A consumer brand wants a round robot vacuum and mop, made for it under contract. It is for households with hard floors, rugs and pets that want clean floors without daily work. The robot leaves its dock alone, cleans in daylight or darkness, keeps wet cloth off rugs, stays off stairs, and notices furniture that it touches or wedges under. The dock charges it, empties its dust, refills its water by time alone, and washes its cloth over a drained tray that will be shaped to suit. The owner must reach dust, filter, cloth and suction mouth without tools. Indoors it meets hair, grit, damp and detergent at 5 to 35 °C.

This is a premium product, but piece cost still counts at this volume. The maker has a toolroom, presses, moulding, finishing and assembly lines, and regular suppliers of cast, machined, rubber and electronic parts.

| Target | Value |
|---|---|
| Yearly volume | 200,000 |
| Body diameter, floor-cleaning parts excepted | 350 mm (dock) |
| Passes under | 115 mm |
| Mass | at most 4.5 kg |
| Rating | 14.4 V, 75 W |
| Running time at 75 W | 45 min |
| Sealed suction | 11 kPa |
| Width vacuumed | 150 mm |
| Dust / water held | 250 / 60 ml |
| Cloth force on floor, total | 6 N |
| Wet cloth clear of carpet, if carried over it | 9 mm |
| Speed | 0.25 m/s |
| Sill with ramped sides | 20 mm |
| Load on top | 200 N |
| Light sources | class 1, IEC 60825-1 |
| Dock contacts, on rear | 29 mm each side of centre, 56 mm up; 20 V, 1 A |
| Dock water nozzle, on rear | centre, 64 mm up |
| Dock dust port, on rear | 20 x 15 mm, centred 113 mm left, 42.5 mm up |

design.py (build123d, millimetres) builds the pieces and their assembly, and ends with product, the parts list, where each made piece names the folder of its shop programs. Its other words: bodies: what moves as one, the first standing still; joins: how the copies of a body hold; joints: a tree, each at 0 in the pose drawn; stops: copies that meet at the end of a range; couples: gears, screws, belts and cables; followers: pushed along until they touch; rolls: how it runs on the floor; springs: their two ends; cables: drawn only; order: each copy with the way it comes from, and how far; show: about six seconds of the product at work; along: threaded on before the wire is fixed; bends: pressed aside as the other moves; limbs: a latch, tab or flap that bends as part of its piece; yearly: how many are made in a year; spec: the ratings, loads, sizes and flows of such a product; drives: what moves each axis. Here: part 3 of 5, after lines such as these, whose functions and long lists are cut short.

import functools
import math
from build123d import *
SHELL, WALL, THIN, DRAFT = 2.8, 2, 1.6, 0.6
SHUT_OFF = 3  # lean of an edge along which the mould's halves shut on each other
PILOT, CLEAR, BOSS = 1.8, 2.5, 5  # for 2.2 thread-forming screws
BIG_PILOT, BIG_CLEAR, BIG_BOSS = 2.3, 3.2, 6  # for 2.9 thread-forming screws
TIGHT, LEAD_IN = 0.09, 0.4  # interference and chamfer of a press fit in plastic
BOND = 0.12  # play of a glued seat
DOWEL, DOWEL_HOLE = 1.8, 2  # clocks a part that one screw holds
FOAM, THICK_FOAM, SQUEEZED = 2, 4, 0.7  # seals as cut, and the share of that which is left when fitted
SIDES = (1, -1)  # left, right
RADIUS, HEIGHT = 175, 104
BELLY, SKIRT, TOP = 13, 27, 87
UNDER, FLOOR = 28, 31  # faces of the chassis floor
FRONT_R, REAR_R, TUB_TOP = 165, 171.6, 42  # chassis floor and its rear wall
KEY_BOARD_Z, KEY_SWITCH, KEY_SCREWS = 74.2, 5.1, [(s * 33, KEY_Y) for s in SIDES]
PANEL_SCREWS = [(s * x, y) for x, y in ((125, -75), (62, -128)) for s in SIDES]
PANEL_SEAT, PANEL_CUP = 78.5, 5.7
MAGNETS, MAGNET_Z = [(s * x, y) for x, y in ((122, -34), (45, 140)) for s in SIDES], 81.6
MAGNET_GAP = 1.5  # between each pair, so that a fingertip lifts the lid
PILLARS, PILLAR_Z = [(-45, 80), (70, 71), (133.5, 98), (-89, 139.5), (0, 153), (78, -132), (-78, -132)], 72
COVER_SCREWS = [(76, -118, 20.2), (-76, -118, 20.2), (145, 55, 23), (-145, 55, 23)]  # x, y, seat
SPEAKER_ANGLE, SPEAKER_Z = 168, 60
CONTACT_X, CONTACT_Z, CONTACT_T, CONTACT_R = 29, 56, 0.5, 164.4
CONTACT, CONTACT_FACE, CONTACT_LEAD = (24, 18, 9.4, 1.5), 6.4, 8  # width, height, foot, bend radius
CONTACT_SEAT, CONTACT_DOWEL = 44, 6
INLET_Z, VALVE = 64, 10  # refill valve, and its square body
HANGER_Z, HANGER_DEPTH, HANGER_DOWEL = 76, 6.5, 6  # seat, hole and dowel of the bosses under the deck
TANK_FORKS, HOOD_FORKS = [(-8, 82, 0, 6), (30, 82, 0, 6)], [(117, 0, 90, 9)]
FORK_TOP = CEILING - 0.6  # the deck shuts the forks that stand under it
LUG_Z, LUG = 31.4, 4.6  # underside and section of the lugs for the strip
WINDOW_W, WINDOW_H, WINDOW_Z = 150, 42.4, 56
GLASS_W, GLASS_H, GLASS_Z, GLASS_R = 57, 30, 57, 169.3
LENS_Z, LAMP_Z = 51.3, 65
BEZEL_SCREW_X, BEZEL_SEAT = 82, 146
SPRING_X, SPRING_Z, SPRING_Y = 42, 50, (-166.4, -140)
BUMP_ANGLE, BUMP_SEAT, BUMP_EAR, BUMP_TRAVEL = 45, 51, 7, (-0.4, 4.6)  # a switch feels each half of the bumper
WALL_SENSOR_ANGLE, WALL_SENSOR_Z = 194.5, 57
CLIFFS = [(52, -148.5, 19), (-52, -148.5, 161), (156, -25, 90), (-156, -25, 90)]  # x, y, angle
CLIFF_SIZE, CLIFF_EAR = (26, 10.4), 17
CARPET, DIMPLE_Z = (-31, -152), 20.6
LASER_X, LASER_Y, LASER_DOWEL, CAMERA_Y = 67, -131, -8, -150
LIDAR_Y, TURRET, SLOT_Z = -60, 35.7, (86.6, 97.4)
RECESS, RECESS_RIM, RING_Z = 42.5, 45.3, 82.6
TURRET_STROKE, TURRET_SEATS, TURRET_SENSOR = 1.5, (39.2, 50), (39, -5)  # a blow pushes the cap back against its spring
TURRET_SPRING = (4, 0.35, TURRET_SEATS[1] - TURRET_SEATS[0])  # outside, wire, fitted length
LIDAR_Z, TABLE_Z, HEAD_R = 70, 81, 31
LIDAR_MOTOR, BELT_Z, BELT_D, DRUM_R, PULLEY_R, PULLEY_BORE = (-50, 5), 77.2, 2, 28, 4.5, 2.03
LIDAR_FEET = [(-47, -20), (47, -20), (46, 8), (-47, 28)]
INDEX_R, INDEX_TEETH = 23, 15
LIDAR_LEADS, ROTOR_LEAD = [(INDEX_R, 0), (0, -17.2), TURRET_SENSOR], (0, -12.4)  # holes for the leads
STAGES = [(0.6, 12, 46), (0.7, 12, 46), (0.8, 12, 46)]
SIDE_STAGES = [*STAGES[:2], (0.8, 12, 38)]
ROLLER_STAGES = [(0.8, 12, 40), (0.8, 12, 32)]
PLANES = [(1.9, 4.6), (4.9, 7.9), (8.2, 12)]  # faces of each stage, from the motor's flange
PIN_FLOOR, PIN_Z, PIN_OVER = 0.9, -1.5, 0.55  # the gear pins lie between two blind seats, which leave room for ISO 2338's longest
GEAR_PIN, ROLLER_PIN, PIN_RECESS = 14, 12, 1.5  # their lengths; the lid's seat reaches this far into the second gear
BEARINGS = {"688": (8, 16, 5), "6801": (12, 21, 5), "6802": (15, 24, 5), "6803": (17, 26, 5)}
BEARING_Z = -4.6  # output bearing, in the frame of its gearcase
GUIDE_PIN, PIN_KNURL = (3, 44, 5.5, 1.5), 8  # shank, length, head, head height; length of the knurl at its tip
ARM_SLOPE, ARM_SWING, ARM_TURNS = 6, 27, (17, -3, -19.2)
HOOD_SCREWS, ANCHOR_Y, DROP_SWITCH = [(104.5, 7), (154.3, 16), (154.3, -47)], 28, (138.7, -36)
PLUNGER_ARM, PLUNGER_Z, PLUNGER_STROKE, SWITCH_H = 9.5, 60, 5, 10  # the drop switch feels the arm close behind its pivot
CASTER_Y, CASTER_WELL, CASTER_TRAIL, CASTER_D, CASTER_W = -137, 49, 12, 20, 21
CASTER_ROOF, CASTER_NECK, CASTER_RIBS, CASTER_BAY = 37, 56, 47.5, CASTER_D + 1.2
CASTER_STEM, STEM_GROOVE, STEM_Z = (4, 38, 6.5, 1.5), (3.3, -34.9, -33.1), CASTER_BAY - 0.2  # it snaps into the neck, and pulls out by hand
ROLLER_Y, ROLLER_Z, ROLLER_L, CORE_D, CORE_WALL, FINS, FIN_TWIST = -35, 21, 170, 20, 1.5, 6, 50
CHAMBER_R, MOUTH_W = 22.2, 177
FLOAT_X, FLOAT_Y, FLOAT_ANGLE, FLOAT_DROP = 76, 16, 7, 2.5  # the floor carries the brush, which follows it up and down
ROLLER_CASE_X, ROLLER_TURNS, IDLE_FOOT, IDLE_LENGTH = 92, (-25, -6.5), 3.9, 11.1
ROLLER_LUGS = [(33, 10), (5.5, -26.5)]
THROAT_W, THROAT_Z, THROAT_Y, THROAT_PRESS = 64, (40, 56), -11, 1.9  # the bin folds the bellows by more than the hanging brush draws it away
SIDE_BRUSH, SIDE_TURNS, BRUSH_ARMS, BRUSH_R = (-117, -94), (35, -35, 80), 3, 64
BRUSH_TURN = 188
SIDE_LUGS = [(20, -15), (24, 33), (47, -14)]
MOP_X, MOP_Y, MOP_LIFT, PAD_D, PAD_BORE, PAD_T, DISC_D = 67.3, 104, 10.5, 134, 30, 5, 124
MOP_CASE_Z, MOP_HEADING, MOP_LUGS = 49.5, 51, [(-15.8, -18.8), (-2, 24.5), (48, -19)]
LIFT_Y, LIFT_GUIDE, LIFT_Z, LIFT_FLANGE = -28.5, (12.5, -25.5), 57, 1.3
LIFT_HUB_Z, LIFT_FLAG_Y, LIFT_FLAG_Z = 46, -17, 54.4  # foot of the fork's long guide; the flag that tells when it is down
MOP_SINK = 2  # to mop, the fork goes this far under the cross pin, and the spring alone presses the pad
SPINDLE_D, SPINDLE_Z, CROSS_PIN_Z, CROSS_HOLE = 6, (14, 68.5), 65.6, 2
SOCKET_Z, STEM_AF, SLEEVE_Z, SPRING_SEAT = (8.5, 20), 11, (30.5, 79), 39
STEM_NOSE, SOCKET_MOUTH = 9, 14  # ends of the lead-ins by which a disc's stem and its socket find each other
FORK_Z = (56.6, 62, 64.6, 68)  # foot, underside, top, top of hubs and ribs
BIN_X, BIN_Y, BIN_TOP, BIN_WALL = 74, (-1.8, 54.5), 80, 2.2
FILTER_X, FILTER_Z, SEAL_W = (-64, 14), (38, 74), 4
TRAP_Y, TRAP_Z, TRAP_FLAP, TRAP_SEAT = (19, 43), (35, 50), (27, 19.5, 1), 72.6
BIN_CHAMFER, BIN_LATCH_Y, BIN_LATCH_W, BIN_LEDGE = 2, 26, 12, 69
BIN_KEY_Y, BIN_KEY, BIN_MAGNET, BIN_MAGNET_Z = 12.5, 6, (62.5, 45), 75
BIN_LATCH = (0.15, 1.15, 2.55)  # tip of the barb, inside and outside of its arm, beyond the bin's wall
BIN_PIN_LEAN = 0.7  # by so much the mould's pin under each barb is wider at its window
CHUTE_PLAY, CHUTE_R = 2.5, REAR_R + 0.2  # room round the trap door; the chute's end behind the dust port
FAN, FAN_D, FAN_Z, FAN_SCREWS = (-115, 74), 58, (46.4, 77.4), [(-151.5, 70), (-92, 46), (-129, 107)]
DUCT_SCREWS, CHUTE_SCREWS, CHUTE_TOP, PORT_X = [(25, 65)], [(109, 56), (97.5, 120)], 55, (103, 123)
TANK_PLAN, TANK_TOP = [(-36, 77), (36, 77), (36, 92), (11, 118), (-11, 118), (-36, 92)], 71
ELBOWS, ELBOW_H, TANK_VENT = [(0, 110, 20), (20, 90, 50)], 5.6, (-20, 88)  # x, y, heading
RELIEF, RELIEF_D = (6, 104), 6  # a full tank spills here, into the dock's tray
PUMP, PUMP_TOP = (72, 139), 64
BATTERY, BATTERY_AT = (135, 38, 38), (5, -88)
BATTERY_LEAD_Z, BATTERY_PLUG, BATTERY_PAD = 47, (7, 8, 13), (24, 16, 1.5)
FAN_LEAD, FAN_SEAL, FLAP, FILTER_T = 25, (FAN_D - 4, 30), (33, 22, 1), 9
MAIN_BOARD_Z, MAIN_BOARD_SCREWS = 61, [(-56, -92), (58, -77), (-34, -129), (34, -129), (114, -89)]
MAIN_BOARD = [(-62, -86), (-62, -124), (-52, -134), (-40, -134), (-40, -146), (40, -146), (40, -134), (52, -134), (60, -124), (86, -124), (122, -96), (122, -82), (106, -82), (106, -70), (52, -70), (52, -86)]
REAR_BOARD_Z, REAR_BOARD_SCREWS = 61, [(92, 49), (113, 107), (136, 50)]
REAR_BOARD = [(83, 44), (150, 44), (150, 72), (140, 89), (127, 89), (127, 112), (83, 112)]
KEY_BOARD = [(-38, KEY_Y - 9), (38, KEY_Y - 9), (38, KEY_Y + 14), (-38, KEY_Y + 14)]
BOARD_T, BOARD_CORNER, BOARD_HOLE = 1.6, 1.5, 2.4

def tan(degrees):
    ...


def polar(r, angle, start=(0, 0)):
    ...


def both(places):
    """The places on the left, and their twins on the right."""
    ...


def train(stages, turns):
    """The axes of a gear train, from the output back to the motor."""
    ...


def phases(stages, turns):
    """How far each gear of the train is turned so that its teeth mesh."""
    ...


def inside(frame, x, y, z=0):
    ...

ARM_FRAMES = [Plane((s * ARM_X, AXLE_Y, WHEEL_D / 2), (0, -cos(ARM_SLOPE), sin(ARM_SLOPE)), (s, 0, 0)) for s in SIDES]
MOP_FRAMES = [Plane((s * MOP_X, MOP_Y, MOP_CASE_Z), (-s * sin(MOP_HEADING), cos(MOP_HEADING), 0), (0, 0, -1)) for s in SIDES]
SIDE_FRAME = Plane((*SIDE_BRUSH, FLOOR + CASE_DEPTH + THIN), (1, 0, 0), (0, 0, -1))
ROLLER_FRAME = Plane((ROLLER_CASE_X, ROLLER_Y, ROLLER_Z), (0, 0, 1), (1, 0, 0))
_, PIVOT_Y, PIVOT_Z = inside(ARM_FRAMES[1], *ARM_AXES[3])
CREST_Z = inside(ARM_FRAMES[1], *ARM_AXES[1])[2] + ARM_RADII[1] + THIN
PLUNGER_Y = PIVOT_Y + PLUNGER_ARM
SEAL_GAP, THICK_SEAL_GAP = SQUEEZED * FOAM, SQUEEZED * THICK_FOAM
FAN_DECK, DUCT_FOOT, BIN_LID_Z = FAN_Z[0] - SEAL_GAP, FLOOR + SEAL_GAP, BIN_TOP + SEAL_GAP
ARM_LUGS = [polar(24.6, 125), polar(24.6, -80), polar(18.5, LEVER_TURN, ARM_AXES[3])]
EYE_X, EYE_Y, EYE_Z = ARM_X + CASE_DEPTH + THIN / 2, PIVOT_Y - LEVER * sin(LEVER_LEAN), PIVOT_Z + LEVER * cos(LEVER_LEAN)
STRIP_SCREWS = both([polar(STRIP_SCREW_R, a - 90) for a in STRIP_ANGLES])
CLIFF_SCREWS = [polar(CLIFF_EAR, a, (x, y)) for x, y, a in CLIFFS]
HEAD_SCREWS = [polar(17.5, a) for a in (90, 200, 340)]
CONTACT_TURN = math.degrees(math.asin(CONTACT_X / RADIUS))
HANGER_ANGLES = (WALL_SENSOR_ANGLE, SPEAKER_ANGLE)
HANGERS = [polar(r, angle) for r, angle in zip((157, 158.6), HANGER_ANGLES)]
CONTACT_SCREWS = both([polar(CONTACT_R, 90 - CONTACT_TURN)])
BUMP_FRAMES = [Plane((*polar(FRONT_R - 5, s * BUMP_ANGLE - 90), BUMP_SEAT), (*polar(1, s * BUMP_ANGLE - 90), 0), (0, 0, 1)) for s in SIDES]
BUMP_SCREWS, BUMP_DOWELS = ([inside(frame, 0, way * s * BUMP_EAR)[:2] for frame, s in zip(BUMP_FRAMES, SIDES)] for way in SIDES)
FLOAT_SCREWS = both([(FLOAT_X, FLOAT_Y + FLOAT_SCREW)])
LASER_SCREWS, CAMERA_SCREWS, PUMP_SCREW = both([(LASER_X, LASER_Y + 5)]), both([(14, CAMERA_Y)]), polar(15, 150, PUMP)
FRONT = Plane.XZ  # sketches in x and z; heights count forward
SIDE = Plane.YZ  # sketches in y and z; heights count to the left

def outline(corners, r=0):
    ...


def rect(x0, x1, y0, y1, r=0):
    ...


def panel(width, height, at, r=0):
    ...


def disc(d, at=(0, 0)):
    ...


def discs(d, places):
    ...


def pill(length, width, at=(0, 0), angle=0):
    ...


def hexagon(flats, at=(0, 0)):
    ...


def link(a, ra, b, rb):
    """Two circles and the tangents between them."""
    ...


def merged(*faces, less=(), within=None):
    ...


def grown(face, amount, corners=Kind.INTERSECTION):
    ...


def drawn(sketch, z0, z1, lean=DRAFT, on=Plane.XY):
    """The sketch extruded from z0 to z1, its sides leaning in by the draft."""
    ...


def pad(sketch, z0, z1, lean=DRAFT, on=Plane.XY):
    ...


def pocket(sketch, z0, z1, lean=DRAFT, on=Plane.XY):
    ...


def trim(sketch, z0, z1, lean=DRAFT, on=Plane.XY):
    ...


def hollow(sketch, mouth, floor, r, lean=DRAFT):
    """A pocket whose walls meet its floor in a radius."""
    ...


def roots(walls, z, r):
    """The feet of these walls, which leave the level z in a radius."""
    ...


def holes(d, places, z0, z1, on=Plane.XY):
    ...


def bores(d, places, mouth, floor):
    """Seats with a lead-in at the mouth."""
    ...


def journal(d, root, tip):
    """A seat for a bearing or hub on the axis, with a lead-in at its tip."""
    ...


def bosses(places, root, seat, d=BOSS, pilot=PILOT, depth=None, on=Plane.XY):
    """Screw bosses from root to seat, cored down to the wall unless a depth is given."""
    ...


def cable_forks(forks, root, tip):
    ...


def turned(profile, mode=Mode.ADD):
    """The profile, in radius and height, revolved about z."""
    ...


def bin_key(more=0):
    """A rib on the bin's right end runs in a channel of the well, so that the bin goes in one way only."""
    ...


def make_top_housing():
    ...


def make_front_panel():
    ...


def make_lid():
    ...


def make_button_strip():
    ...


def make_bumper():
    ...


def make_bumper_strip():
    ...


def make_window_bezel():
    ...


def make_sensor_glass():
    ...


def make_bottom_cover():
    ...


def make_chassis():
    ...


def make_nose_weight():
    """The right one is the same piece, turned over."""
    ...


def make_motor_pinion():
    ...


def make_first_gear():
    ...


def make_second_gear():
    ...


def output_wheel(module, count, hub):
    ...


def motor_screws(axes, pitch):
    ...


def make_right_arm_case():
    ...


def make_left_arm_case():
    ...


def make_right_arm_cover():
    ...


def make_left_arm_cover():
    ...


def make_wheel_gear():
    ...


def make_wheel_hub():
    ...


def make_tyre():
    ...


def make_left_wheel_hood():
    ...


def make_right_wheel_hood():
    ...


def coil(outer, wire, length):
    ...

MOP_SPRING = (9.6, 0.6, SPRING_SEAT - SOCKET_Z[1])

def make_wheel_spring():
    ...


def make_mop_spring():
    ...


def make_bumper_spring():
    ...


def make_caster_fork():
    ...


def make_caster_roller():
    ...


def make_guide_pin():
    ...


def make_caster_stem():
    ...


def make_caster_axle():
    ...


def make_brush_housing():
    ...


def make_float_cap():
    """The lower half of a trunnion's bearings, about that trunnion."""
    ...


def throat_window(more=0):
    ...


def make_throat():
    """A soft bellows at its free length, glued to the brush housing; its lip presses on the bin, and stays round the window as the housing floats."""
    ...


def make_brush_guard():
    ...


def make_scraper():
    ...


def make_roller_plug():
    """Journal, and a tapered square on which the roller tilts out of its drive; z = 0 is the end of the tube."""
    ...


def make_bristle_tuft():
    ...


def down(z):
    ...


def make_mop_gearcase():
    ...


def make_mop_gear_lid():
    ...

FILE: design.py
def make_mop_sleeve():
    """Its slot is greased, so that the pad still floats while it is driven."""
    low, high = PLANES[2]
    foot, top = (down(z) for z in SLEEVE_Z)
    with BuildPart() as part:
        output_wheel(*STAGES[2][::2], 14)
        pad(disc(17.6), high, down(FLOOR + 5), 0)
        journal(15 + TIGHT, high, foot)
        pad(disc(13), low, BEARING_Z + 5)
        pad(disc(12 + TIGHT), BEARING_Z + 5, BEARING_Z, 0)
        pad(disc(11.7), BEARING_Z, top)
        pocket(disc(MOP_SPRING[0] + 0.8), foot, down(SPRING_SEAT))
        pocket(disc(SPINDLE_D + 0.2), down(SPRING_SEAT), top, -DRAFT)
        pocket(panel(14, 2.2, (0, 0)), down(CROSS_PIN_Z - CROSS_HOLE / 2 - MOP_SINK - 0.3), top, -DRAFT)
    return part.part


def spindle_profile():
    (low, high), r = SPINDLE_Z, SPINDLE_D / 2
    return [(0, low), (r - LEAD_IN, low), (r, low + LEAD_IN), (r, high - LEAD_IN), (r - LEAD_IN, high), (0, high)]


def make_mop_spindle():
    with BuildPart() as part:
        turned(spindle_profile())
        holes(CROSS_HOLE, [(0, CROSS_PIN_Z)], -SPINDLE_D, SPINDLE_D, SIDE)
    return part.part


def make_mop_socket():
    low, high = SOCKET_Z
    with BuildPart() as part:
        pad(disc(21), SPINDLE_Z[0] + 1.8, low)
        pad(disc(12.6), SPINDLE_Z[0] + 1.8, high)
        pocket(merged(disc(18), less=[disc(15.2)]), low, SPINDLE_Z[0] - 1.5, 0)
        pocket(hexagon(STEM_AF + 0.25), low, SPINDLE_Z[0])
        pocket(disc(SOCKET_MOUTH), low, low + 1.6, 45)
        bores(SPINDLE_D - TIGHT, [(0, 0)], high, SPINDLE_Z[0])
    return part.part

def make_lift_fork():
    foot, under, top, hub = FORK_Z
    guide, nut = (LIFT_GUIDE[0], -LIFT_GUIDE[1]), (0, -LIFT_Y)
    with BuildPart() as part:
        pad(merged(link((0, 0), 12.5, nut, 6), link((0, 0), 11, guide, 3.6), link(nut, 5, guide, 3.4), link((0, 14), 6, guide, 3.2)), under, top, 0)
        for face, end in ((under, foot), (top, hub)):  # the upper ring keeps the leads off the cross pin
            pad(disc(24.8), face, end)
            hollow(disc(21.6 + 2 * abs(end - face) * tan(DRAFT)), end, face, WALL / 4)
        pad([link((5, 10.6), 0.8, guide, 0.8), link((0, 11.8), 0.8, nut, 0.8)], top, hub)
        pad([disc(6.4, guide), disc(11.6, nut)], top, hub)
        pad(disc(6.4, guide), under, LIFT_HUB_Z)
        pad(panel(1.4, 4, (0, -LIFT_FLAG_Y)), under, LIFT_FLAG_Z)
        holes(12.4, [(0, 0)], under, top)
        for end in (hub, LIFT_HUB_Z):
            pocket(disc(GUIDE_PIN[0] + 0.15, guide), (hub + LIFT_HUB_Z) / 2, end, -0.5)
        pocket(hexagon(7 - TIGHT, nut), under, under + 3.2, 0)
        holes(4.6, [nut], under, hub)
    return part.part


def make_mop_disc():
    top, r = PAD_T + 2.4, DISC_D / 2
    vent = outline([polar(r - 6.6, -4.5), polar(r - 2.4, -1.5), polar(r - 2.4, 7.5), polar(r - 6.6, 4.5)], 0.6)
    with BuildPart() as part:
        pad(disc(DISC_D), PAD_T, top, 0)
        pad(merged(disc(2 * r - 16), less=[disc(2 * r - 19)]), top, top + 2.4, 3)
        pad([Rot(0, 0, 45 * k) * rect(13, r - 9, -0.7, 0.7) for k in range(8)], top, top + 2.4, 3)
        pad(disc(20), top, SOCKET_Z[0] - 0.2, 0)
        pad(hexagon(STEM_AF), SOCKET_Z[0] - 0.2, SPINDLE_Z[0])
        turned([(STEM_NOSE / 2 + 3, SPINDLE_Z[0] - 3), (STEM_NOSE / 2 + 3, SPINDLE_Z[0] + 0.5), (STEM_NOSE / 2 - 0.5, SPINDLE_Z[0] + 0.5)], Mode.SUBTRACT)
        pocket([Rot(0, 0, 12 * k) * vent for k in range(30)], PAD_T, top, 0)
        pocket([disc(17, polar(37, 45 * k + 22.5)) for k in range(8)], PAD_T, top, 0)  # water passes to the pad
        bores(6 + BOND, [(0, 0)], SPINDLE_Z[0], SPINDLE_Z[0] - 3)
        pocket(disc(7), PAD_T, SPINDLE_Z[0] - 4.4)
    return part.part


def pad_corners():
    """The pad's fringed edge."""
    return [polar(PAD_D / 2 - 1.2 * (k % 2), 3 * k) for k in range(120)]


def make_mop_pad():
    with BuildPart() as part:
        pad(outline(pad_corners()), 0, PAD_T, 0)
        holes(PAD_BORE, [(0, 0)], 0, PAD_T)
    return part.part


# Lidar, about its own axis


def lidar_motor_screws():
    return [(LIDAR_MOTOR[0], LIDAR_MOTOR[1] + 8 * s) for s in SIDES]


def make_lidar_base():
    _, outside, width = BEARINGS["6803"]
    top = LIDAR_Z + THIN
    arms = [link((0, 0), 20, at, 3.6) for at in LIDAR_FEET]
    with BuildPart() as part:
        pad(merged(disc(66), link((0, 0), 24, LIDAR_MOTOR, 13), link((0, 0), 16, TURRET_SENSOR, 7), *arms), LIDAR_Z, top, 0)
        pad(disc(outside + 4), LIDAR_Z, LIDAR_Z + width, 1)
        pad(disc(outside + 2), LIDAR_Z, LIDAR_Z - 2 * THIN, 1)
        holes(outside - TIGHT, [(0, 0)], LIDAR_Z + width, LIDAR_Z)
        pocket(disc(outside + 0.3), LIDAR_Z + width, LIDAR_Z + 2, 5.3)  # long lead-in
        pocket(disc(outside - 3), LIDAR_Z, LIDAR_Z - THIN, 10)
        bores(5 + BOND, [(0, 0)], LIDAR_Z - 2 * THIN, LIDAR_Z)  # the data receiver looks up the axis
        holes(CLEAR, LIDAR_FEET, LIDAR_Z, top)
        holes(2.3, lidar_motor_screws(), LIDAR_Z, top)
        holes(6.6, [LIDAR_MOTOR], LIDAR_Z, top)
        holes(3, LIDAR_LEADS, LIDAR_Z, top)
    return part.part


def make_lidar_turntable():
    bore, _, width = BEARINGS["6803"]
    under, flange = TABLE_Z - WALL, BELT_Z - BELT_D / 2 - 0.3

    def tooth(k):
        half = 3 if k == 0 else 6  # the narrow one marks zero
        return outline([polar(r, 360 * k / INDEX_TEETH + s * half) for r, s in ((INDEX_R - 0.6, -1), (INDEX_R + 0.6, -1), (INDEX_R + 0.6, 1), (INDEX_R - 0.6, 1))])

    with BuildPart() as part:
        turned([(0, LIDAR_Z + width), (9.6, LIDAR_Z + width), (9.7, under), (DRUM_R - 1.7, under), (DRUM_R - 1.6, flange - 1.2), (DRUM_R + 2, flange - 1.2), (DRUM_R + 2, flange), (DRUM_R + 0.02, flange), (DRUM_R - 0.04, TABLE_Z), (0, TABLE_Z)])
        journal(bore + TIGHT, LIDAR_Z + width, LIDAR_Z + 1.7)
        pocket(disc(13.4), TABLE_Z, LIDAR_Z, 1)
        pad([tooth(k) for k in range(INDEX_TEETH)], under, under - 4.4)
        holes(CLEAR, [*HEAD_SCREWS, ROTOR_LEAD], under, TABLE_Z)
    return part.part


def head_windows():
    z = sum(SLOT_Z) / 2
    return [pill(19, 9.6, (6, z)), disc(9, (-17, z))]


def make_lidar_head():
    top = HEIGHT - WALL - 1.4
    with BuildPart() as part:
        pad(disc(2 * HEAD_R), TABLE_Z, top)
        chamfer(part.edges().group_by(Axis.Z)[-1], 1)
        hollow(disc(2 * HEAD_R - 3.6), TABLE_Z, top - THIN, THIN / 2)
        bosses(HEAD_SCREWS, top - THIN, TABLE_Z + THIN, d=4.4, depth=17)
        pocket(head_windows(), 18, HEAD_R + 1, 0, FRONT)
    return part.part


def pulley_profile():
    low, high, half = BELT_Z - 3, BELT_Z + 2, BELT_D / 2 + 0.1
    rim = PULLEY_R + 1.5
    return [(PULLEY_BORE / 2, low), (rim, low), (rim, BELT_Z - half), (PULLEY_R, BELT_Z - half), (PULLEY_R, BELT_Z + half), (rim, BELT_Z + half), (rim, high), (PULLEY_BORE / 2, high)]


def make_lidar_pulley():
    with BuildPart() as part:
        turned(pulley_profile())
    return part.part


# Dust, air and water


def bin_plan(more=0):
    return rect(-BIN_X - more, BIN_X + more, BIN_Y[0] - more, BIN_Y[1] + more, 4 + more)


def filter_window(more=0):
    return rect(FILTER_X[0] - more, FILTER_X[1] + more, FILTER_Z[0] - more, FILTER_Z[1] + more, 2 + more)


def trap_window(more=0):
    return rect(TRAP_Y[0] - more, TRAP_Y[1] + more, TRAP_Z[0] - more, TRAP_Z[1] + more, 2 + more)


def filter_back():
    return BIN_Y[1] - BIN_WALL - (BIN_TOP - FLOOR) * tan(DRAFT)


def filter_faces():
    """The foot of the filter's clean side, on its seal, and of its dirty side; it leans as the bin's wall does."""
    back = filter_back() + BIN_WALL * tan(DRAFT) - THICK_SEAL_GAP
    return back, back - FILTER_T


def trap_flap_plan(more=0):
    width, height, _ = TRAP_FLAP
    return panel(width + 2 * more, height + 2 * more, (sum(TRAP_Y) / 2, TRAP_Z[0] - 1.5 + height / 2), 2 + more)


def make_dust_bin():
    (x0, x1), front, wall = FILTER_X, filter_faces()[1], 1.4 - BIN_X
    with BuildPart() as part:
        pad(bin_plan(), BIN_TOP, FLOOR)
        chamfer(part.edges().group_by(Axis.Z)[0], BIN_CHAMFER)  # leads past the seals
        hollow(bin_plan(-BIN_WALL), BIN_TOP, FLOOR + BIN_WALL, BIN_WALL / 2)
        pad([panel(2, BIN_LATCH_W + 2, (s * BIN_X, BIN_LATCH_Y)) for s in SIDES], BIN_TOP, BIN_LEDGE)
        pad(bin_key(), BIN_TOP, FLOOR + BIN_CHAMFER + 1)
        upright = part.edges(Select.LAST).filter_by(lambda edge: edge.length > 2 * BIN_KEY)
        fillet(upright.filter_by_position(Axis.X, -BIN_X - 1, -BIN_X + 1), BIN_WALL / 2)
        # Ribs that hold the filter's foot against its seal, and between them
        pad([rect(wall, x0 + 2, front - 2, front), rect(x1 - 2, x1 + SEAL_W + 1, front - 2, front)], FLOOR + 2, FLOOR + 12)
        pad([rect(wall, x0 - SEAL_W - 0.2, front + 4, front + 6), rect(x1 + SEAL_W + 0.2, x1 + SEAL_W + 2.2, front - 2, BIN_Y[1] - 1.2)], FLOOR + 2, FLOOR + 12)
        pocket(throat_window(), -BIN_Y[0] + 1, -BIN_Y[0] - 3.4, 0, FRONT)
        pocket(filter_window(), -BIN_Y[1] - 1, -filter_back(), 0, FRONT)
        pocket(trap_window(), BIN_X - 3.4, BIN_X + 1, 0, SIDE)
        pocket(trap_flap_plan(0.2), TRAP_SEAT, BIN_X + 1, 0, SIDE)
    return part.part


def bin_grip(more=0):
    return rect(-22 - more, 22 + more, 10 - more, 34 + more, 6 + more)


def bin_latches(x0, x1, more=0):
    half = BIN_LATCH_W / 2 + more
    return [rect(s * (BIN_X + x0), s * (BIN_X + x1), BIN_LATCH_Y - half, BIN_LATCH_Y + half) for s in SIDES]


def make_bin_lid():
    top, (barb, arm, back) = BIN_LID_Z + 1.8, BIN_LATCH
    lip, tip = BIN_X - BIN_WALL - 0.6, BIN_LEDGE - 5
    root = arm - (BIN_LID_Z - BIN_LEDGE) * tan(DRAFT)
    hook = [(arm, BIN_LID_Z), (root, BIN_LEDGE), (barb, BIN_LEDGE), (barb, BIN_LEDGE - 0.6), (arm, BIN_LEDGE - 3), (arm + 0.1, tip), (back - 0.3, tip), (back, BIN_LID_Z)]
    with BuildPart() as latches:
        pad([outline([(s * (BIN_X + x), z) for x, z in hook]) for s in SIDES], -BIN_Y[1], 0, 0, FRONT)
        trim(bin_latches(-1, back + 1), BIN_LID_Z, tip, SHUT_OFF)
    # Two ribs keep it flat on its seal; the rear one also holds the filter's top
    ribs = drawn([rect(-lip, lip, y - 1.4, y) for y in (7, filter_faces()[1] + (BIN_LID_Z - FLOOR - BIN_WALL) * tan(DRAFT))], BIN_LID_Z, BIN_LID_Z - 8)
    grip = drawn(bin_grip(THIN), BIN_LID_Z, BIN_LID_Z - 8, 10)
    with BuildPart() as feet:
        roots(ribs + grip, BIN_LID_Z, WALL / 4)
        trim(bin_plan(-BIN_WALL - 0.8), BIN_LID_Z, BIN_TOP, 0)
    with BuildPart() as part:
        pad(merged(bin_plan(), *bin_latches(-4, back, 3)), BIN_LID_Z, top, 0)
        pad(bin_plan(-BIN_WALL - 0.2), BIN_LID_Z, BIN_TOP - 1.6, 0)
        hollow(rect(-lip + 0.8, lip - 0.8, BIN_Y[0] + BIN_WALL + 1.4, BIN_Y[1] - BIN_WALL - 1.4, 1), BIN_TOP - 1.6, BIN_LID_Z, WALL / 4, 0)
        add([*ribs, *grip, feet.part])
        hollow(bin_grip(), top, BIN_LID_Z - 8 + THIN, THIN / 2, 10)
        pad(rect(-0.8, 0.8, 10, 34), BIN_LID_Z - 7, top, DRAFT)  # bar to lift it by, over the middle of the seals' drag
        pad(disc(13.4, BIN_MAGNET), BIN_LID_Z, BIN_MAGNET_Z - 1.4)  # the rear board feels this magnet, and so the bin
        pocket(disc(10.3 + BOND, BIN_MAGNET), top, BIN_MAGNET_Z, 1)
        add(latches.part)
        pocket(bin_latches(barb - BIN_PIN_LEAN, arm), BIN_LID_Z, top, -DRAFT)
    return part.part


def sheet(plan, thickness):
    with BuildPart() as part:
        pad(plan, 0, thickness, 0)
    return part.part


def make_flap():
    return sheet(panel(*FLAP[:2], (0, 0), 2), FLAP[2])


def make_trap_flap():
    return sheet(trap_flap_plan(), TRAP_FLAP[2])


def make_trap_plate():
    """Lies in the window, and keeps the fan from drawing the flap in."""
    return sheet(trap_window(-0.5), 1)


def make_bin_seal():
    return sheet(merged(bin_plan(), less=[bin_plan(-BIN_WALL)]), FOAM)


def make_filter_seal():
    return sheet(merged(filter_window(SEAL_W), less=[filter_window()]), THICK_FOAM)


def chute_seal_corners():
    """An arch round the chute's mouth, standing on the floor."""
    y0, y1, top = TRAP_Y[0] - CHUTE_PLAY, TRAP_Y[1] + CHUTE_PLAY, CHUTE_TOP - THIN
    return [(y0, FLOOR), (y0, top), (y1, top), (y1, FLOOR), (y1 + SEAL_W, FLOOR), (y1 + SEAL_W, top + SEAL_W), (y0 - SEAL_W, top + SEAL_W), (y0 - SEAL_W, FLOOR)]


def make_chute_seal():
    return sheet(outline(chute_seal_corners(), 0.5), THICK_FOAM)


def make_fan_seal():
    return sheet(merged(disc(FAN_SEAL[0]), less=[disc(FAN_SEAL[1])]), FOAM)


def make_battery_pad():
    return sheet(panel(*BATTERY_PAD[:2], (0, 0), 2), BATTERY_PAD[2])


def make_duct_seal():
    return sheet(merged(plenum(), fan_plinth()), FOAM)


def screw_cups(places, foot=FLOOR):
    """Caps that sit over short bosses on the floor."""
    pad(discs(8.8, places), foot, FLOOR + 6 + THIN)
    pocket(discs(5.6, places), foot, FLOOR + 6)
    holes(CLEAR, places, FLOOR, FLOOR + 8)


DUCT_Y, CHUTE_X = BIN_Y[1] + 2.3, BIN_X + 2.4  # faces that carry the seals to the bin


def plenum(inset=0):
    x0, x1 = FILTER_X[0] - 8, FILTER_X[1] + 7.6
    plan = outline([(x1, DUCT_Y), (x1, 73.6), (-54, 73.6), (-63, 80), (-82, 80), (-82, 59), (x0, 59), (x0, DUCT_Y)])
    return grown(plan, -inset) if inset else plan


def plinth_rooms(inset=0):
    """Under the fan, and the way there from the plenum."""
    return disc(FAN_D + 5 - 2 * inset, FAN), rect(FAN[0], -70, 59 + inset, 80 - inset)


def fan_plinth():
    return merged(*plinth_rooms())


def make_fan_duct():
    """Open underneath, where it stands on its seal."""
    with BuildPart() as part:
        pad(plenum(), DUCT_FOOT, BIN_TOP - 0.6)
        pad(fan_plinth(), DUCT_FOOT, FAN_DECK)
        screw_cups(DUCT_SCREWS, DUCT_FOOT)
        hollow(grown(plenum(THIN + 1.4), 1.4, Kind.ARC), DUCT_FOOT, BIN_TOP - 0.6 - THIN, THIN / 2)
        for room in plinth_rooms(THIN):
            hollow(room, DUCT_FOOT, FAN_DECK - THIN, THIN / 2)
        holes(FAN_SEAL[1], [FAN], FAN_DECK - THIN, FAN_DECK)
        pocket(filter_window(), -DUCT_Y + 1, -DUCT_Y - 2.6, 0, FRONT)
    return part.part


def fan_outlet(more=0, length=38):
    return rect(FAN[0] - 6 - more, FAN[0] + 14 + more, FAN[1], FAN[1] + length)


def fan_room():
    """Round the fan, and on to the exhaust slots."""
    return merged(disc(FAN_D + 1.6, FAN), fan_outlet(0.8, 80))


def fan_cable_notch():
    top = FAN_Z[1] + SEAL_GAP
    return drawn(Pos(*FAN) * Rot(0, 0, FAN_LEAD) * rect(0, 40, -3, 3), top - 8, top + THIN, -SHUT_OFF)


def make_fan_cover():
    deck, top = FAN_DECK, FAN_Z[1] + SEAL_GAP
    with BuildPart() as part:
        pad(merged(disc(FAN_D + 4.8, FAN), fan_outlet(THIN + 0.8, 80), within=disc(2 * REAR_R)), deck, top + THIN)
        pad([link(FAN, 8, at, 3.4) for at in FAN_SCREWS], deck, deck + WALL, 0)
        hollow(fan_room(), deck, top, THIN / 2)
        holes(BIG_CLEAR, FAN_SCREWS, deck, deck + WALL)
        holes(26, [FAN], top, top + THIN)
        add(fan_cable_notch(), mode=Mode.SUBTRACT)
    return part.part


def chute_plan(inset=0):
    y0, y1, x0, x1 = TRAP_Y[0] - CHUTE_PLAY - THIN + inset, TRAP_Y[1] + CHUTE_PLAY + THIN - inset, PORT_X[0] - 2 + inset, PORT_X[1] + 2 - inset
    mouth, near, far = CHUTE_X - 3 * inset, 81 + inset, 105 - inset
    return outline([(mouth, y0), (far - 10, y0), (far, y0 + 10), (far, 66), (x1, 90 + inset / 2), (x1, 150), (x0, 150), (x0, 97 - inset / 2), (near, 73), (near, y1), (mouth, y1)])


def make_dust_chute():
    """Leads from the bin's trap door to the port by which the dock empties it."""
    with BuildPart() as part:
        pad(chute_plan(), FLOOR, CHUTE_TOP)
        screw_cups(CHUTE_SCREWS)
        trim(disc(2 * CHUTE_R), FLOOR, CHUTE_TOP)
        pad(rect(CHUTE_X, CHUTE_X + THIN, TRAP_Y[0] - CHUTE_PLAY - SEAL_W, TRAP_Y[1] + CHUTE_PLAY + SEAL_W), FLOOR, CHUTE_TOP - THIN + SEAL_W)  # flange for the seal
        hollow(chute_plan(THIN), FLOOR, CHUTE_TOP - THIN, THIN / 2)
        bosses(REAR_BOARD_SCREWS[:2], CHUTE_TOP, REAR_BOARD_Z)
    return part.part


def tank_plan(more=0):
    plan = outline(TANK_PLAN, 5)
    return grown(plan, more) if more else plan


def make_water_tank():
    with BuildPart() as part:
        pad(tank_plan(), TANK_TOP, FLOOR)
        pocket(tank_plan(-WALL), TANK_TOP, FLOOR + WALL)
        pad(disc(RELIEF_D + 4, RELIEF), FLOOR + WALL, FLOOR + 7)
        bores(RELIEF_D - TIGHT, [RELIEF], FLOOR, FLOOR + 5.5)
        holes(3, [RELIEF], FLOOR, FLOOR + 7)
    return part.part


def make_tank_lid():
    top = TANK_TOP + THIN
    with BuildPart() as part:
        pad(tank_plan(), TANK_TOP, top, 0)
        pad(merged(tank_plan(-WALL - 0.15), less=[tank_plan(-WALL - 1.4)]), TANK_TOP, TANK_TOP - 1.6, 0)
        pad(discs(6.6, ELBOWS), TANK_TOP, TANK_TOP - 2.4, 0)
        pad(disc(6, ELBOWS[1]), FLOOR + 4, TANK_TOP - 2.4, -DRAFT)  # dip tube
        bores(4 - TIGHT, ELBOWS, top, TANK_TOP - 2.4)
        pocket(disc(4.2, ELBOWS[1]), FLOOR + 4, TANK_TOP - 2.4)
        holes(2, [TANK_VENT], TANK_TOP, top)
        cable_forks(TANK_FORKS, top, FORK_TOP)
    return part.part


# Electrics


def make_charging_contact():
    """An angle whose foot lies on z = 0 and whose face looks to +y."""
    (width, height, foot, radius), face = CONTACT, CONTACT_FACE
    with BuildPart() as part:
        with BuildSketch(SIDE):
            Polygon((face - foot, 0), (face, 0), (face, -height), (face - CONTACT_T, -height), (face - CONTACT_T, -CONTACT_T), (face - foot, -CONTACT_T), align=None)
            for inset, r in ((0, radius + CONTACT_T), (CONTACT_T, radius)):
                fillet(vertices().sort_by_distance((face - inset, -inset, 0))[0], r)
        extrude(amount=width / 2, both=True)
        holes(CLEAR, [(0, 0)], 0, -CONTACT_T)
        holes(DOWEL_HOLE, [(-CONTACT_DOWEL, 0)], 0, -CONTACT_T)
        holes(1.5, [(CONTACT_LEAD, 0)], 0, -CONTACT_T)  # the lead is soldered in here
    return part.part


def bare_board(corners, screws):
    with BuildPart() as part:
        pad(outline(corners, BOARD_CORNER), 0, BOARD_T, 0)
        holes(BOARD_HOLE, screws, 0, BOARD_T)
    return part.part


def make_main_board():
    return bare_board(MAIN_BOARD, MAIN_BOARD_SCREWS)


def make_rear_board():
    return bare_board(REAR_BOARD, REAR_BOARD_SCREWS)


def make_key_board():
    return bare_board(KEY_BOARD, KEY_SCREWS)


# Bought parts, by their outer sizes


def pan_head(d, head, height, length, point):
    with BuildPart() as part:
        turned([(0, -length), (d / 2 - point / 2.2, -length), (d / 2, point - length), (d / 2, 0), (head / 2, 0), (head / 2, 0.55 * height), (0.33 * head, height), (0, height)])
        pocket([panel(0.5 * head, 0.12 * head, (0, 0)), panel(0.12 * head, 0.5 * head, (0, 0))], height, 0.45 * height, 0)
    return part.part


def make_tapping_screw(d, length):
    return pan_head(d, 1.9 * d, 0.83 * d, length, 0.8 * d)


def make_washer_screw(d, length):
    with BuildPart() as part:
        add(pan_head(d, 1.9 * d, d, length, 0.8 * d))
        pad(disc(3.2 * d), 0, 0.6, 0)
    return part.part


def make_machine_screw(d, length):
    return pan_head(d, 2 * d, {1.6: 1.3, 2: 1.6, 2.5: 2.1}[d], length, 0.12 * d)


def make_pin(d, length):
    with BuildPart() as part:
        pad(disc(d), 0, length, 0)
        chamfer(part.edges().filter_by(GeomType.CIRCLE), 0.2)
    return part.part


def make_bearing_ring(size, outer):
    bore, outside, width = BEARINGS[size]
    split = bore + 0.32 * (outside - bore)
    return coil(outside, (outside - split) / 2 - 0.05, width) if outer else coil(split, (split - bore) / 2, width)


def make_lift_nut():
    with BuildPart() as part:
        pad(hexagon(7), 0, 3.2, 0)
        holes(4, [(0, 0)], 0, 3.2)
    return part.part


# Can, length, shaft, shaft length, front boss, screw pitch, screw
MOTORS = {"370": (24.4, 30.8, 2, 7, 6.4, 17, 2.5), "280": (24.4, 30.5, 2, 7, 6.4, 17, 2.5), "385": (27.7, 38, 2.3, 8.5, 10, 16, 2.5), "300": (24.4, 12, 2, 9, 6.4, 16, 2)}
SCREW_DEPTH = 3.4


def make_motor_can(size):
    """The front face lies on z = 0, and the shaft points to +z."""
    can, length, shaft, _, boss, pitch, screw = MOTORS[size]
    with BuildPart() as part:
        pad(disc(can), -length, 0, 0)
        chamfer(part.edges().filter_by(GeomType.CIRCLE), 0.6)
        pad(disc(boss), -length - 1.4, 1.4, 0)
        if size == "370":  # the encoder's board and Hall sensors
            pad(disc(19), -length, -length - 1.6, 0)
            pad([panel(2, 3, polar(8.2, a)) for a in (0, 180)], -length - 1.6, -length - 4.4, 0)
        elif size == "280":  # its tags stand out sideways from the end cap
            pad([panel(3, 2, polar(can / 2, a)) for a in (0, 180)], 1.8 - length, 2.2 - length, 0)
        else:
            pad([panel(0.5, 2, polar(9, a)) for a in (0, 180)], -length, -length - 1.6, 0)
        holes(shaft + 0.06, [(0, 0)], -length - 2, 2)
        holes(screw, both([(pitch / 2, 0)]), 0, -SCREW_DEPTH)
    return part.part


def make_motor_shaft(size):
    _, length, shaft, reach, *_ = MOTORS[size]
    with BuildPart() as part:
        pad(disc(shaft), -length - 1.4, reach, 0)
        if size == "370":  # the encoder's magnet
            pad(disc(shaft), -length - 1.4, -length - 2, 0)
            pad(disc(13), -length - 2, -length - 4.6, 0)
    return part.part


def make_lift_motor():
    with BuildPart() as part:
        pad(panel(12, 10, (0, 0), 0.6), 0, -9, 0)
        pad(merged(disc(12), within=panel(12, 10, (0, 0))), -9, -24, 0)
        pad([disc(4), *(panel(0.4, 1.4, at) for at in both([(4.4, 0)]))], -24, -25.5, 0)  # rear bearing and tags
        holes(3.06, [(0, 0)], 0, -8)
        holes(1.6, both([(4.5, 0)]), 0, -2.2)
    return part.part


def make_lift_screw():
    with BuildPart() as part:
        pad(disc(3), -7.9, 0.3, 0)
        pad(disc(4), 0.3, 20, 0)
    return part.part


def make_fan_case():
    low, high = FAN_Z
    outlet = Pos(-FAN[0], -FAN[1]) * fan_outlet()
    with BuildPart() as part:
        pad(merged(disc(FAN_D), outlet), low, low + 17, 0)
        pad(disc(FAN_D - 4), low + 17, high, 0)
        pocket(merged(disc(FAN_D - 3), Pos(0, 2) * grown(outlet, -1.5)), low + 1.5, low + 15.5, 0)
        holes(26, [(0, 0)], low, low + 2)
        holes(3.06, [(0, 0)], low, high - 3)
    return part.part


def make_fan_impeller():
    low, high = FAN_Z
    with BuildPart() as part:
        pad(disc(46), low + 12.5, low + 14, 0)
        pad([Rot(0, 0, 40 * k) * pill(16, 1, (14, 0), 35) for k in range(9)], low + 2.5, low + 12.5, 0)
        pad(disc(3), low + 8, high - 3.1, 0)
    return part.part


def ear(plan, z, places=((0, 0),)):
    pad(plan, z, z + THIN, 0)
    holes(CLEAR, places, z, z + THIN)


PUMP_PORTS = [polar(7, a) for a in (270, 130, 200)]  # inlet, left outlet, right outlet


def make_pump():
    at = (PUMP_SCREW[0] - PUMP[0], PUMP_SCREW[1] - PUMP[1])
    with BuildPart() as part:
        pad(disc(15.5), FLOOR, PUMP_TOP - 15, 0)
        pad(disc(20), PUMP_TOP - 15, PUMP_TOP - 5, 0)
        pad(discs(2.4, PUMP_PORTS), PUMP_TOP - 5, PUMP_TOP - 2, 0)
        pad(discs(2.9, PUMP_PORTS), PUMP_TOP - 2, PUMP_TOP, 12)  # barbs
        holes(1.2, PUMP_PORTS, PUMP_TOP, PUMP_TOP - 8)
        ear(link((0, 0), 5, at, 3), FLOOR + 6, [at])
    return part.part


def make_hose_elbow():
    with BuildPart() as part:
        pad(disc(4), -4, 0, 0)
        pad(disc(5.6), 0, ELBOW_H, 0)
        pad(disc(2.4, (0, 3.2)), 0, 5, 0, SIDE)
        pad(disc(2.9, (0, 3.2)), 5, 7, 12, SIDE)  # barb
        holes(2, [(0, 0)], -4, 4.2)
        holes(1.4, [(0, 3.2)], 0, 7, SIDE)
    return part.part


def make_refill_valve():
    """It lies in a notch of the chassis wall, and the rear pillar backs it against the dock's nozzle."""
    with BuildPart() as part:
        pad(panel(VALVE, VALVE, (0, 0), 1), PILLARS[4][1] + 5.1, REAR_R - 0.6, 0, Plane.ZX)
        pad(panel(VALVE, VALVE + 3, (0, 0), 1), REAR_R - 3.6, REAR_R - 2.1, 0, Plane.ZX)
        pad(disc(2.4, (163, 0)), 0, 8, 0, SIDE)
        pad(disc(2.9, (163, 0)), 8, 10, 12, SIDE)
        holes(5, [(0, 0)], RADIUS, 161.5, Plane.ZX)
        holes(1.4, [(163, 0)], 0, 10, SIDE)
    return part.part


def make_relief_valve():
    with BuildPart() as part:
        turned([(1, 5.5), (RELIEF_D / 2, 5.5), (RELIEF_D / 2, 0), (2, 0), (1.8, -3), (1, -3)])
    return part.part


def make_battery():
    length, width, height = BATTERY
    with BuildPart() as part:
        pad(panel(width, height, (0, height / 2), 9.4), -length / 2, length / 2, 0, SIDE)
        pad(panel(*BATTERY_PLUG[1:], (0, BATTERY_LEAD_Z - BELLY - WALL - 1)), length / 2, length / 2 + BATTERY_PLUG[0], 0, SIDE)  # socket, with the harness plug in it
    return part.part


def make_vent_patch():
    return sheet(disc(7), 0.3)


def make_filter():
    (x0, x1), (back, front) = FILTER_X, filter_faces()
    with BuildPart() as part:
        pad(rect(x0 - SEAL_W, x1 + SEAL_W, front, back), FLOOR + BIN_WALL, BIN_TOP - 1.8, 0)
        pocket([outline([(x, back + 0.1), (x + 2.5, back - 6), (x + 5, back + 0.1)]) for x in range(x0 + 2, x1 - 5, 6)], *FILTER_Z, 0)  # pleats
    return part.part


def make_cliff_sensor():
    with BuildPart() as part:
        pad(pill(*CLIFF_SIZE), 23.6, FLOOR + 3, 0)
        pad(discs(7, both([(5, 0)])), 23.6, 22.6, 20)
        ear(link((0, 0), 4, (CLIFF_EAR, 0), 3), FLOOR, [(CLIFF_EAR, 0)])
    return part.part


def make_carpet_sensor():
    with BuildPart() as part:
        turned([(0, -5), (4.6, -5), (5, -4.6), (5, 3.4), (6, 3.4), (6, 4), (0, 4)])
    return part.part


def make_camera():
    with BuildPart() as part:
        pad(panel(GLASS_W - 3, GLASS_H - 3, (0, GLASS_Z), 3.5), 160, 165, DRAFT, FRONT)
        pad(panel(GLASS_W - 3, GLASS_H - 3, (0, GLASS_Z), 3.5), 160, 153, 0, FRONT)
        pad(disc(10.6, (0, LENS_Z)), 165, GLASS_R - 0.2, 0, FRONT)
        pocket(disc(7.6, (0, LENS_Z)), GLASS_R, GLASS_R - 1.4, 55, FRONT)
        ear(rect(-18, 18, -154, CAMERA_Y + 3.4, 1), CASTER_ROOF + 8, CAMERA_SCREWS)
    return part.part


def make_line_laser():
    with BuildPart() as part:
        pad(rect(-4.6, 4.6, -13.6, -5, 1), FLOOR + 6, WINDOW_Z + 16, 0)
        ear(rect(-3.4, 3.4, -6, 3, 1), FLOOR + 6)
        holes(DOWEL_HOLE, [(0, LASER_DOWEL)], FLOOR + 6, FLOOR + 8)
    return part.part


def hanger(bottom):
    """A sensor's own bracket, up to a boss under the deck."""
    pad(rect(4, 5.6, -4, 4), bottom, HANGER_Z, 0)
    ear(rect(-3, 5, -4, HANGER_DOWEL + 2.5, 1), HANGER_Z - THIN)
    holes(DOWEL_HOLE, [(0, HANGER_DOWEL)], HANGER_Z - THIN, HANGER_Z)


def make_wall_sensor():
    with BuildPart() as part:
        pad(rect(4, 10.4, -17, 17, 3), WALL_SENSOR_Z - 7, WALL_SENSOR_Z + 7, 0)
        pad(discs(6, both([(7, WALL_SENSOR_Z)])), 10.4, 11.2, 20, SIDE)
        hanger(WALL_SENSOR_Z)
    return part.part


def make_speaker():
    with BuildPart() as part:
        pad(disc(26, (0, SPEAKER_Z)), 4, 11.4, 0, SIDE)
        pocket(disc(22, (0, SPEAKER_Z)), 11.4, 9.4, 60, SIDE)
        hanger(SPEAKER_Z)
    return part.part


def make_bump_sensor():
    """Its plunger points to +x, and its ears take a screw and a dowel either way round."""
    with BuildPart() as part:
        pad(panel(10, 8, (0, 0)), 0, 6, 0)
        pad(pill(2 * BUMP_EAR + 5, 5, angle=90), 0, THIN, 0)
        holes(DOWEL_HOLE + 0.3, [(0, s * BUMP_EAR) for s in SIDES], 0, THIN)
        holes(2.06, [(0, 3)], -4, 5, SIDE)
    return part.part


def make_bump_plunger():
    tip = RADIUS - SHELL - (BUMP_SEAT + 3 - SKIRT) * tan(DRAFT) - (FRONT_R - 5)
    with BuildPart() as part:
        pad(disc(2, (0, 3)), 1, tip, 0, SIDE)
        fillet(part.edges().group_by(Axis.X)[-1], 0.95)
    return part.part


def make_drop_switch():
    """z = 0 is the top of the wheel hood."""
    plunger = PLUNGER_Y - DROP_SWITCH[1]
    with BuildPart() as part:
        pad(rect(-2.8, 2.8, plunger - 3, plunger + 9.8), 0, SWITCH_H, 0)
        holes(2.06, [(0, plunger)], 0, SWITCH_H - 1)
        ear(rect(-2.8, 2.8, -6, 3, 1), 6)
    return part.part


def make_drop_plunger():
    with BuildPart() as part:
        pad(disc(2), 0, CREST_Z + WALL + SWITCH_H - 1.5 - PLUNGER_Z, 0)
        fillet(part.edges().group_by(Axis.Z)[0], 0.95)
    return part.part


def make_ranging_module():
    z = sum(SLOT_Z) / 2
    with BuildPart() as part:
        ear(disc(44), TABLE_Z, HEAD_SCREWS)
        pad(rect(-13, 13, -16, 2, 2), TABLE_Z + THIN, z + 5, 0)
        pad(disc(9, (6, z)), 16, 26.5, 0, FRONT)  # receiver
        pad(disc(6, (-16, z)), 10, 21.5, 0, FRONT)  # laser
        pad(rect(-18, -12, -15, -10), z - 2, z + 2, 0)
        pad(disc(3), TABLE_Z, TABLE_Z - 3, 0)  # sends the ranges down the axis
    return part.part


def make_index_sensor():
    with BuildPart() as part:
        pad(panel(6, 4, (0, 0)), 0, 5, 0)
        pocket(panel(2.8, 4, (0, 0)), 2.2, 5, 0)
    return part.part


def make_data_receiver():
    with BuildPart() as part:
        pad(disc(5), 0, 7.6, 0)
        fillet(part.edges().group_by(Axis.Z)[-1], 2.4)
        pad(disc(5.8), 0, -1, 0)
    return part.part


def make_belt():
    with BuildPart() as part:
        path = link((0, 0), DRUM_R + BELT_D / 2, LIDAR_MOTOR, PULLEY_R + BELT_D / 2).outer_wire()
        sweep(Plane(path @ 0, z_dir=path % 0) * disc(BELT_D), path)
    return part.part


# Places


def at(places, z, flip=False):
    """A location at each place; flipped, a screw is driven upward."""
    return [Pos(x, y, z) * Rot(180 * flip, 0, 0) for x, y, *_ in places]


def within(frames, places, z, flip=False):
    return [frame * spot for frame in frames for spot in at(places, z, flip)]

class Train:
    """A gearbox in its place: where its gears, pins, motor and screws sit."""

    def __init__(self, plane, stages, turns, lugs, hand=1, pitch=17):
        turns = [hand * turn for turn in turns]
        self.plane, self.frame, self.stages = plane, plane.location, stages
        self.axes = train(stages, turns)
        self.gears = [self.frame * Pos(*axis) * Rot(0, 0, phase) for axis, phase in zip(self.axes, phases(stages, turns))]
        self.motor = self.frame * Pos(*self.axes[-1]) * Rot(0, 0, turns[-1] + 90)
        self.motor_screws = within([self.frame], motor_screws(self.axes, pitch), THIN)
        self.lugs = [(x, hand * y) for x, y in lugs]
        self.way = tuple(plane.z_dir)

    def point(self, k, z=6):
        return inside(self.plane, *self.axes[k], z)


ARMS = [Train(plane, STAGES, ARM_TURNS, ARM_LUGS, -s) for plane, s in zip(ARM_FRAMES, SIDES)]
MOPS = [Train(plane, STAGES, (0, 0, 0), MOP_LUGS) for plane in MOP_FRAMES]
SIDE_DRIVE = Train(SIDE_FRAME, SIDE_STAGES, SIDE_TURNS, SIDE_LUGS)
ROLLER_DRIVE = Train(ROLLER_FRAME, ROLLER_STAGES, ROLLER_TURNS, ROLLER_LUGS, pitch=16)
TRAINS = [*ARMS, *MOPS, SIDE_DRIVE]
MOP_AXLES = [Pos(s * MOP_X, MOP_Y) * Rot(0, 0, 90 + s * MOP_HEADING) for s in SIDES]
LIFT_MOTORS = [axle * Pos(0, -LIFT_Y, LIFT_Z) for axle in MOP_AXLES]
LIDAR = Pos(0, LIDAR_Y)
LIDAR_DRIVE = LIDAR * Pos(*LIDAR_MOTOR, LIDAR_Z) * Rot(0, 0, 90)
ROLLER_ENDS = [Plane((s * ROLLER_L / 2, ROLLER_Y, ROLLER_Z), (0, 0, -1), (s, 0, 0)).location for s in SIDES]
CASTER_AXLE = Plane((0, CASTER_Y + CASTER_TRAIL, CASTER_D / 2), (0, 1, 0), (1, 0, 0)).location
BRUSH = Pos(*SIDE_BRUSH) * Rot(0, 0, BRUSH_TURN)
WALL_SENSOR, SPEAKER = (Pos(*p) * Rot(0, 0, angle) for p, angle in zip(HANGERS, HANGER_ANGLES))
CONTACTS = [Pos(*p, CONTACT_SEAT) * Rot(0, 0, -s * CONTACT_TURN) * Rot(0, 180, 0) for p, s in zip(CONTACT_SCREWS, SIDES)]
INDEX_SENSORS = within([LIDAR], [(INDEX_R, 0), TURRET_SENSOR], LIDAR_Z + THIN) + within(MOP_AXLES, [(0, -LIFT_FLAG_Y)], MOP_CASE_Z)
TURRET_SPRING_Z = RING_Z - TURRET_SPRING[0] / 2 - 0.3
SWITCHES = at(both([DROP_SWITCH]), CREST_Z + WALL)
BIN_FLAP_Z, LEAN = sum(THROAT_Z) / 2 + 1, tan(DRAFT)
FILTER_FOOT = Pos(0, filter_faces()[0], FLOOR + BIN_WALL)
FILTER_SEAT = FILTER_FOOT * Rot(-DRAFT, 0, 0) * FILTER_FOOT.inverse()
END_PLATE_X = MOUTH_W / 2 + 1.4

if __name__ == "__main__":
    screw, long_screw = (make_tapping_screw(2.2, length) for length in (6.5, 9.5))
    big_screw, weight_screw, motor_screw = make_tapping_screw(2.9, 9.5), make_tapping_screw(2.9, 32), make_machine_screw(2.5, 4)
    lidar_motor_screw, lift_motor_screw = make_machine_screw(2, 4), make_machine_screw(1.6, 3)
    gear_pin, roller_pin, cross_pin = (make_pin(2, length) for length in (GEAR_PIN, ROLLER_PIN, 18))
    magnet, guide_pin = make_pin(6, 3), make_guide_pin()
    inner = {size: make_bearing_ring(size, False) for size in BEARINGS}
    outer = {size: make_bearing_ring(size, True) for size in BEARINGS}
    can = {size: make_motor_can(size) for size in MOTORS}
    shaft = {size: make_motor_shaft(size) for size in MOTORS}
    pinion, first_gear, second_gear = make_motor_pinion(), make_first_gear(), make_second_gear()
    wheel_gear, wheel_hub, tyre, wheel_spring = make_wheel_gear(), make_wheel_hub(), make_tyre(), make_wheel_spring()
    drop_switch, drop_plunger = make_drop_switch(), make_drop_plunger()
    mop_case, mop_lid, mop_sleeve, mop_spindle, mop_socket = make_mop_gearcase(), make_mop_gear_lid(), make_mop_sleeve(), make_mop_spindle(), make_mop_socket()
    mop_spring, mop_disc, mop_pad = make_mop_spring(), make_mop_disc(), make_mop_pad()
    lift_fork, lift_motor, lift_screw, lift_nut = make_lift_fork(), make_lift_motor(), make_lift_screw(), make_lift_nut()
    bumper_spring, bump_sensor, bump_plunger, cliff_sensor, laser = make_bumper_spring(), make_bump_sensor(), make_bump_plunger(), make_cliff_sensor(), make_line_laser()
    index_sensor, float_cap, washer_screw = make_index_sensor(), make_float_cap(), make_washer_screw(2.2, 6.5)
    roller_plug, tuft, flap, fan_seal, filter_seal = make_roller_plug(), make_bristle_tuft(), make_flap(), make_fan_seal(), make_filter_seal()
    contact, battery_pad, elbow, nose_weight = make_charging_contact(), make_battery_pad(), make_hose_elbow(), make_nose_weight()
    arms, mops = [t.frame for t in ARMS], [t.frame for t in MOPS]
    assembly = Compound(children=[
        Pos() * make_chassis(),  # Chassis-1
        Pos() * make_bottom_cover(),  # Bottom cover-1
        Pos() * make_top_housing(),  # Top housing-1
        Pos() * make_front_panel(),  # Front panel-1
        Pos() * make_lid(),  # Lid-1
        Pos() * make_button_strip(),  # Button strip-1
        *[p * magnet for p in at(MAGNETS, MAGNET_Z - MAGNET_GAP - 3) + at(MAGNETS, MAGNET_Z) + at(both([(MOP_X, MOP_Y)]), SPINDLE_Z[0] - 3)],  # Magnet
        *[Pos(x, y, seat) * Rot(180, 0, 0) * big_screw for x, y, seat in COVER_SCREWS],  # Cover screw
        *[p * big_screw for p in at(PILLARS, PILLAR_Z - WALL, True)],  # Housing screw
        *[p * screw for p in at(PANEL_SCREWS, PANEL_SEAT - 1.8, True)],  # Panel screw
        Pos() * make_bumper(),  # Bumper-1
        Pos() * make_bumper_strip(),  # Bumper strip-1
        Pos() * make_window_bezel(),  # Window bezel-1
        *[p * screw for p in at(STRIP_SCREWS, LUG_Z - WALL, True)],  # Strip screw
        *[Pos(s * BEZEL_SCREW_X, THIN - BEZEL_SEAT, WINDOW_Z) * Rot(-90, 0, 0) * screw for s in SIDES],  # Bezel screw
        *[Pos(s * SPRING_X, SPRING_Y[0], SPRING_Z) * Rot(-90, 0, 0) * bumper_spring for s in SIDES],  # Bumper spring
        Pos() * make_camera(),  # Camera-1
        Pos() * make_sensor_glass(),  # Sensor glass-1
        *[p * laser for p in at(LASER_SCREWS, 0)],  # Line laser
        *[Pos(x, y) * Rot(0, 0, angle) * cliff_sensor for x, y, angle in CLIFFS],  # Cliff sensor
        Pos(*CARPET, FLOOR) * make_carpet_sensor(),  # Carpet sensor-1
        *[p * screw for p in at(CLIFF_SCREWS, FLOOR + THIN) + at(LASER_SCREWS, FLOOR + 6 + THIN) + at(CAMERA_SCREWS, CASTER_ROOF + 8 + THIN) + at(BUMP_SCREWS, BUMP_SEAT + THIN)],  # Sensor screw
        WALL_SENSOR * make_wall_sensor(),  # Wall sensor-1
        SPEAKER * make_speaker(),  # Speaker-1
        *[frame.location * bump_sensor for frame in BUMP_FRAMES],  # Bump sensor
        *[frame.location * bump_plunger for frame in BUMP_FRAMES],  # Bump plunger
        *[p * contact for p in CONTACTS],  # Charging contact
        *[p * screw for p in at(CONTACT_SCREWS, CONTACT_SEAT + CONTACT_T)],  # Contact screw
        *[p * screw for p in at(HANGERS, HANGER_Z - THIN, True)],  # Hanger screw
        *[p * pinion for p in (t.gears[3] for t in TRAINS)],  # Motor pinion
        *[p * first_gear for p in (t.gears[2] for t in TRAINS)],  # First gear
        *[p * second_gear for p in (t.gears[1] for t in TRAINS)],  # Second gear
        *[t.frame * Pos(*t.axes[2], PIN_Z) * gear_pin for t in TRAINS],  # First gear pin
        *[t.frame * Pos(*t.axes[1], PIN_Z) * gear_pin for t in TRAINS],  # Second gear pin
        *[p * motor_screw for t in (*TRAINS, ROLLER_DRIVE) for p in t.motor_screws],  # Motor screw
        *[p * screw for t in TRAINS for p in within([t.frame], t.lugs, 0, True)],  # Gearcase screw
        arms[0] * make_left_arm_case(),  # Left arm case-1
        arms[1] * make_right_arm_case(),  # Right arm case-1
        arms[0] * make_left_arm_cover(),  # Left arm cover-1
        arms[1] * make_right_arm_cover(),  # Right arm cover-1
        *[t.motor * can["370"] for t in ARMS],  # Wheel motor
        *[t.motor * shaft["370"] for t in ARMS],  # Wheel motor rotor
        *[p * wheel_gear for p in arms],  # Wheel gear
        *[p * outer["688"] for p in within(arms, [(0, 0)], BEARING_Z) + [ROLLER_ENDS[1] * Pos(0, 0, 1.4)]],  # Bearing 688 outer
        *[p * inner["688"] for p in within(arms, [(0, 0)], BEARING_Z) + [ROLLER_ENDS[1] * Pos(0, 0, 1.4)]],  # Bearing 688 inner
        *[p * wheel_hub for p in arms],  # Wheel hub
        *[p * tyre for p in arms],  # Tyre
        *[p * big_screw for p in within(arms, [(0, 0)], BEARING_Z - 12, True)],  # Hub screw
        Pos() * make_left_wheel_hood(),  # Left wheel hood-1
        Pos() * make_right_wheel_hood(),  # Right wheel hood-1
        *[p * big_screw for p in at(both(HOOD_SCREWS), PIVOT_Z + WALL)],  # Hood screw
        *[Pos(s * EYE_X, ANCHOR_Y, EYE_Z) * Rot(90, 0, 0) * wheel_spring for s in SIDES],  # Wheel spring
        *[p * drop_switch for p in SWITCHES],  # Drop switch
        *[p * drop_plunger for p in at(both([(DROP_SWITCH[0], PLUNGER_Y)]), PLUNGER_Z)],  # Drop plunger
        *[p * screw for p in at(both([DROP_SWITCH]), CREST_Z + WALL + 6 + THIN)],  # Switch screw
        Pos(0, CASTER_Y) * make_caster_fork(),  # Caster fork-1
        CASTER_AXLE * make_caster_roller(),  # Caster roller-1
        CASTER_AXLE * make_caster_axle(),  # Caster axle-1
        Pos(0, CASTER_Y, STEM_Z) * Rot(180, 0, 0) * make_caster_stem(),  # Caster stem-1
        *[p * guide_pin for p in within(MOP_AXLES, [(LIFT_GUIDE[0], -LIFT_GUIDE[1])], FORK_Z[3] + MOP_LIFT)],  # Guide pin
        Pos() * make_brush_housing(),  # Brush housing-1
        *[p * float_cap for p in at(both([(FLOAT_X, FLOAT_Y)]), 0)],  # Float cap
        *[p * long_screw for p in at(FLOAT_SCREWS, ROLLER_Z - WALL, True)],  # Float screw
        Pos() * make_throat(),  # Throat-1
        Pos() * make_brush_guard(),  # Brush guard-1
        Pos() * make_scraper(),  # Scraper-1
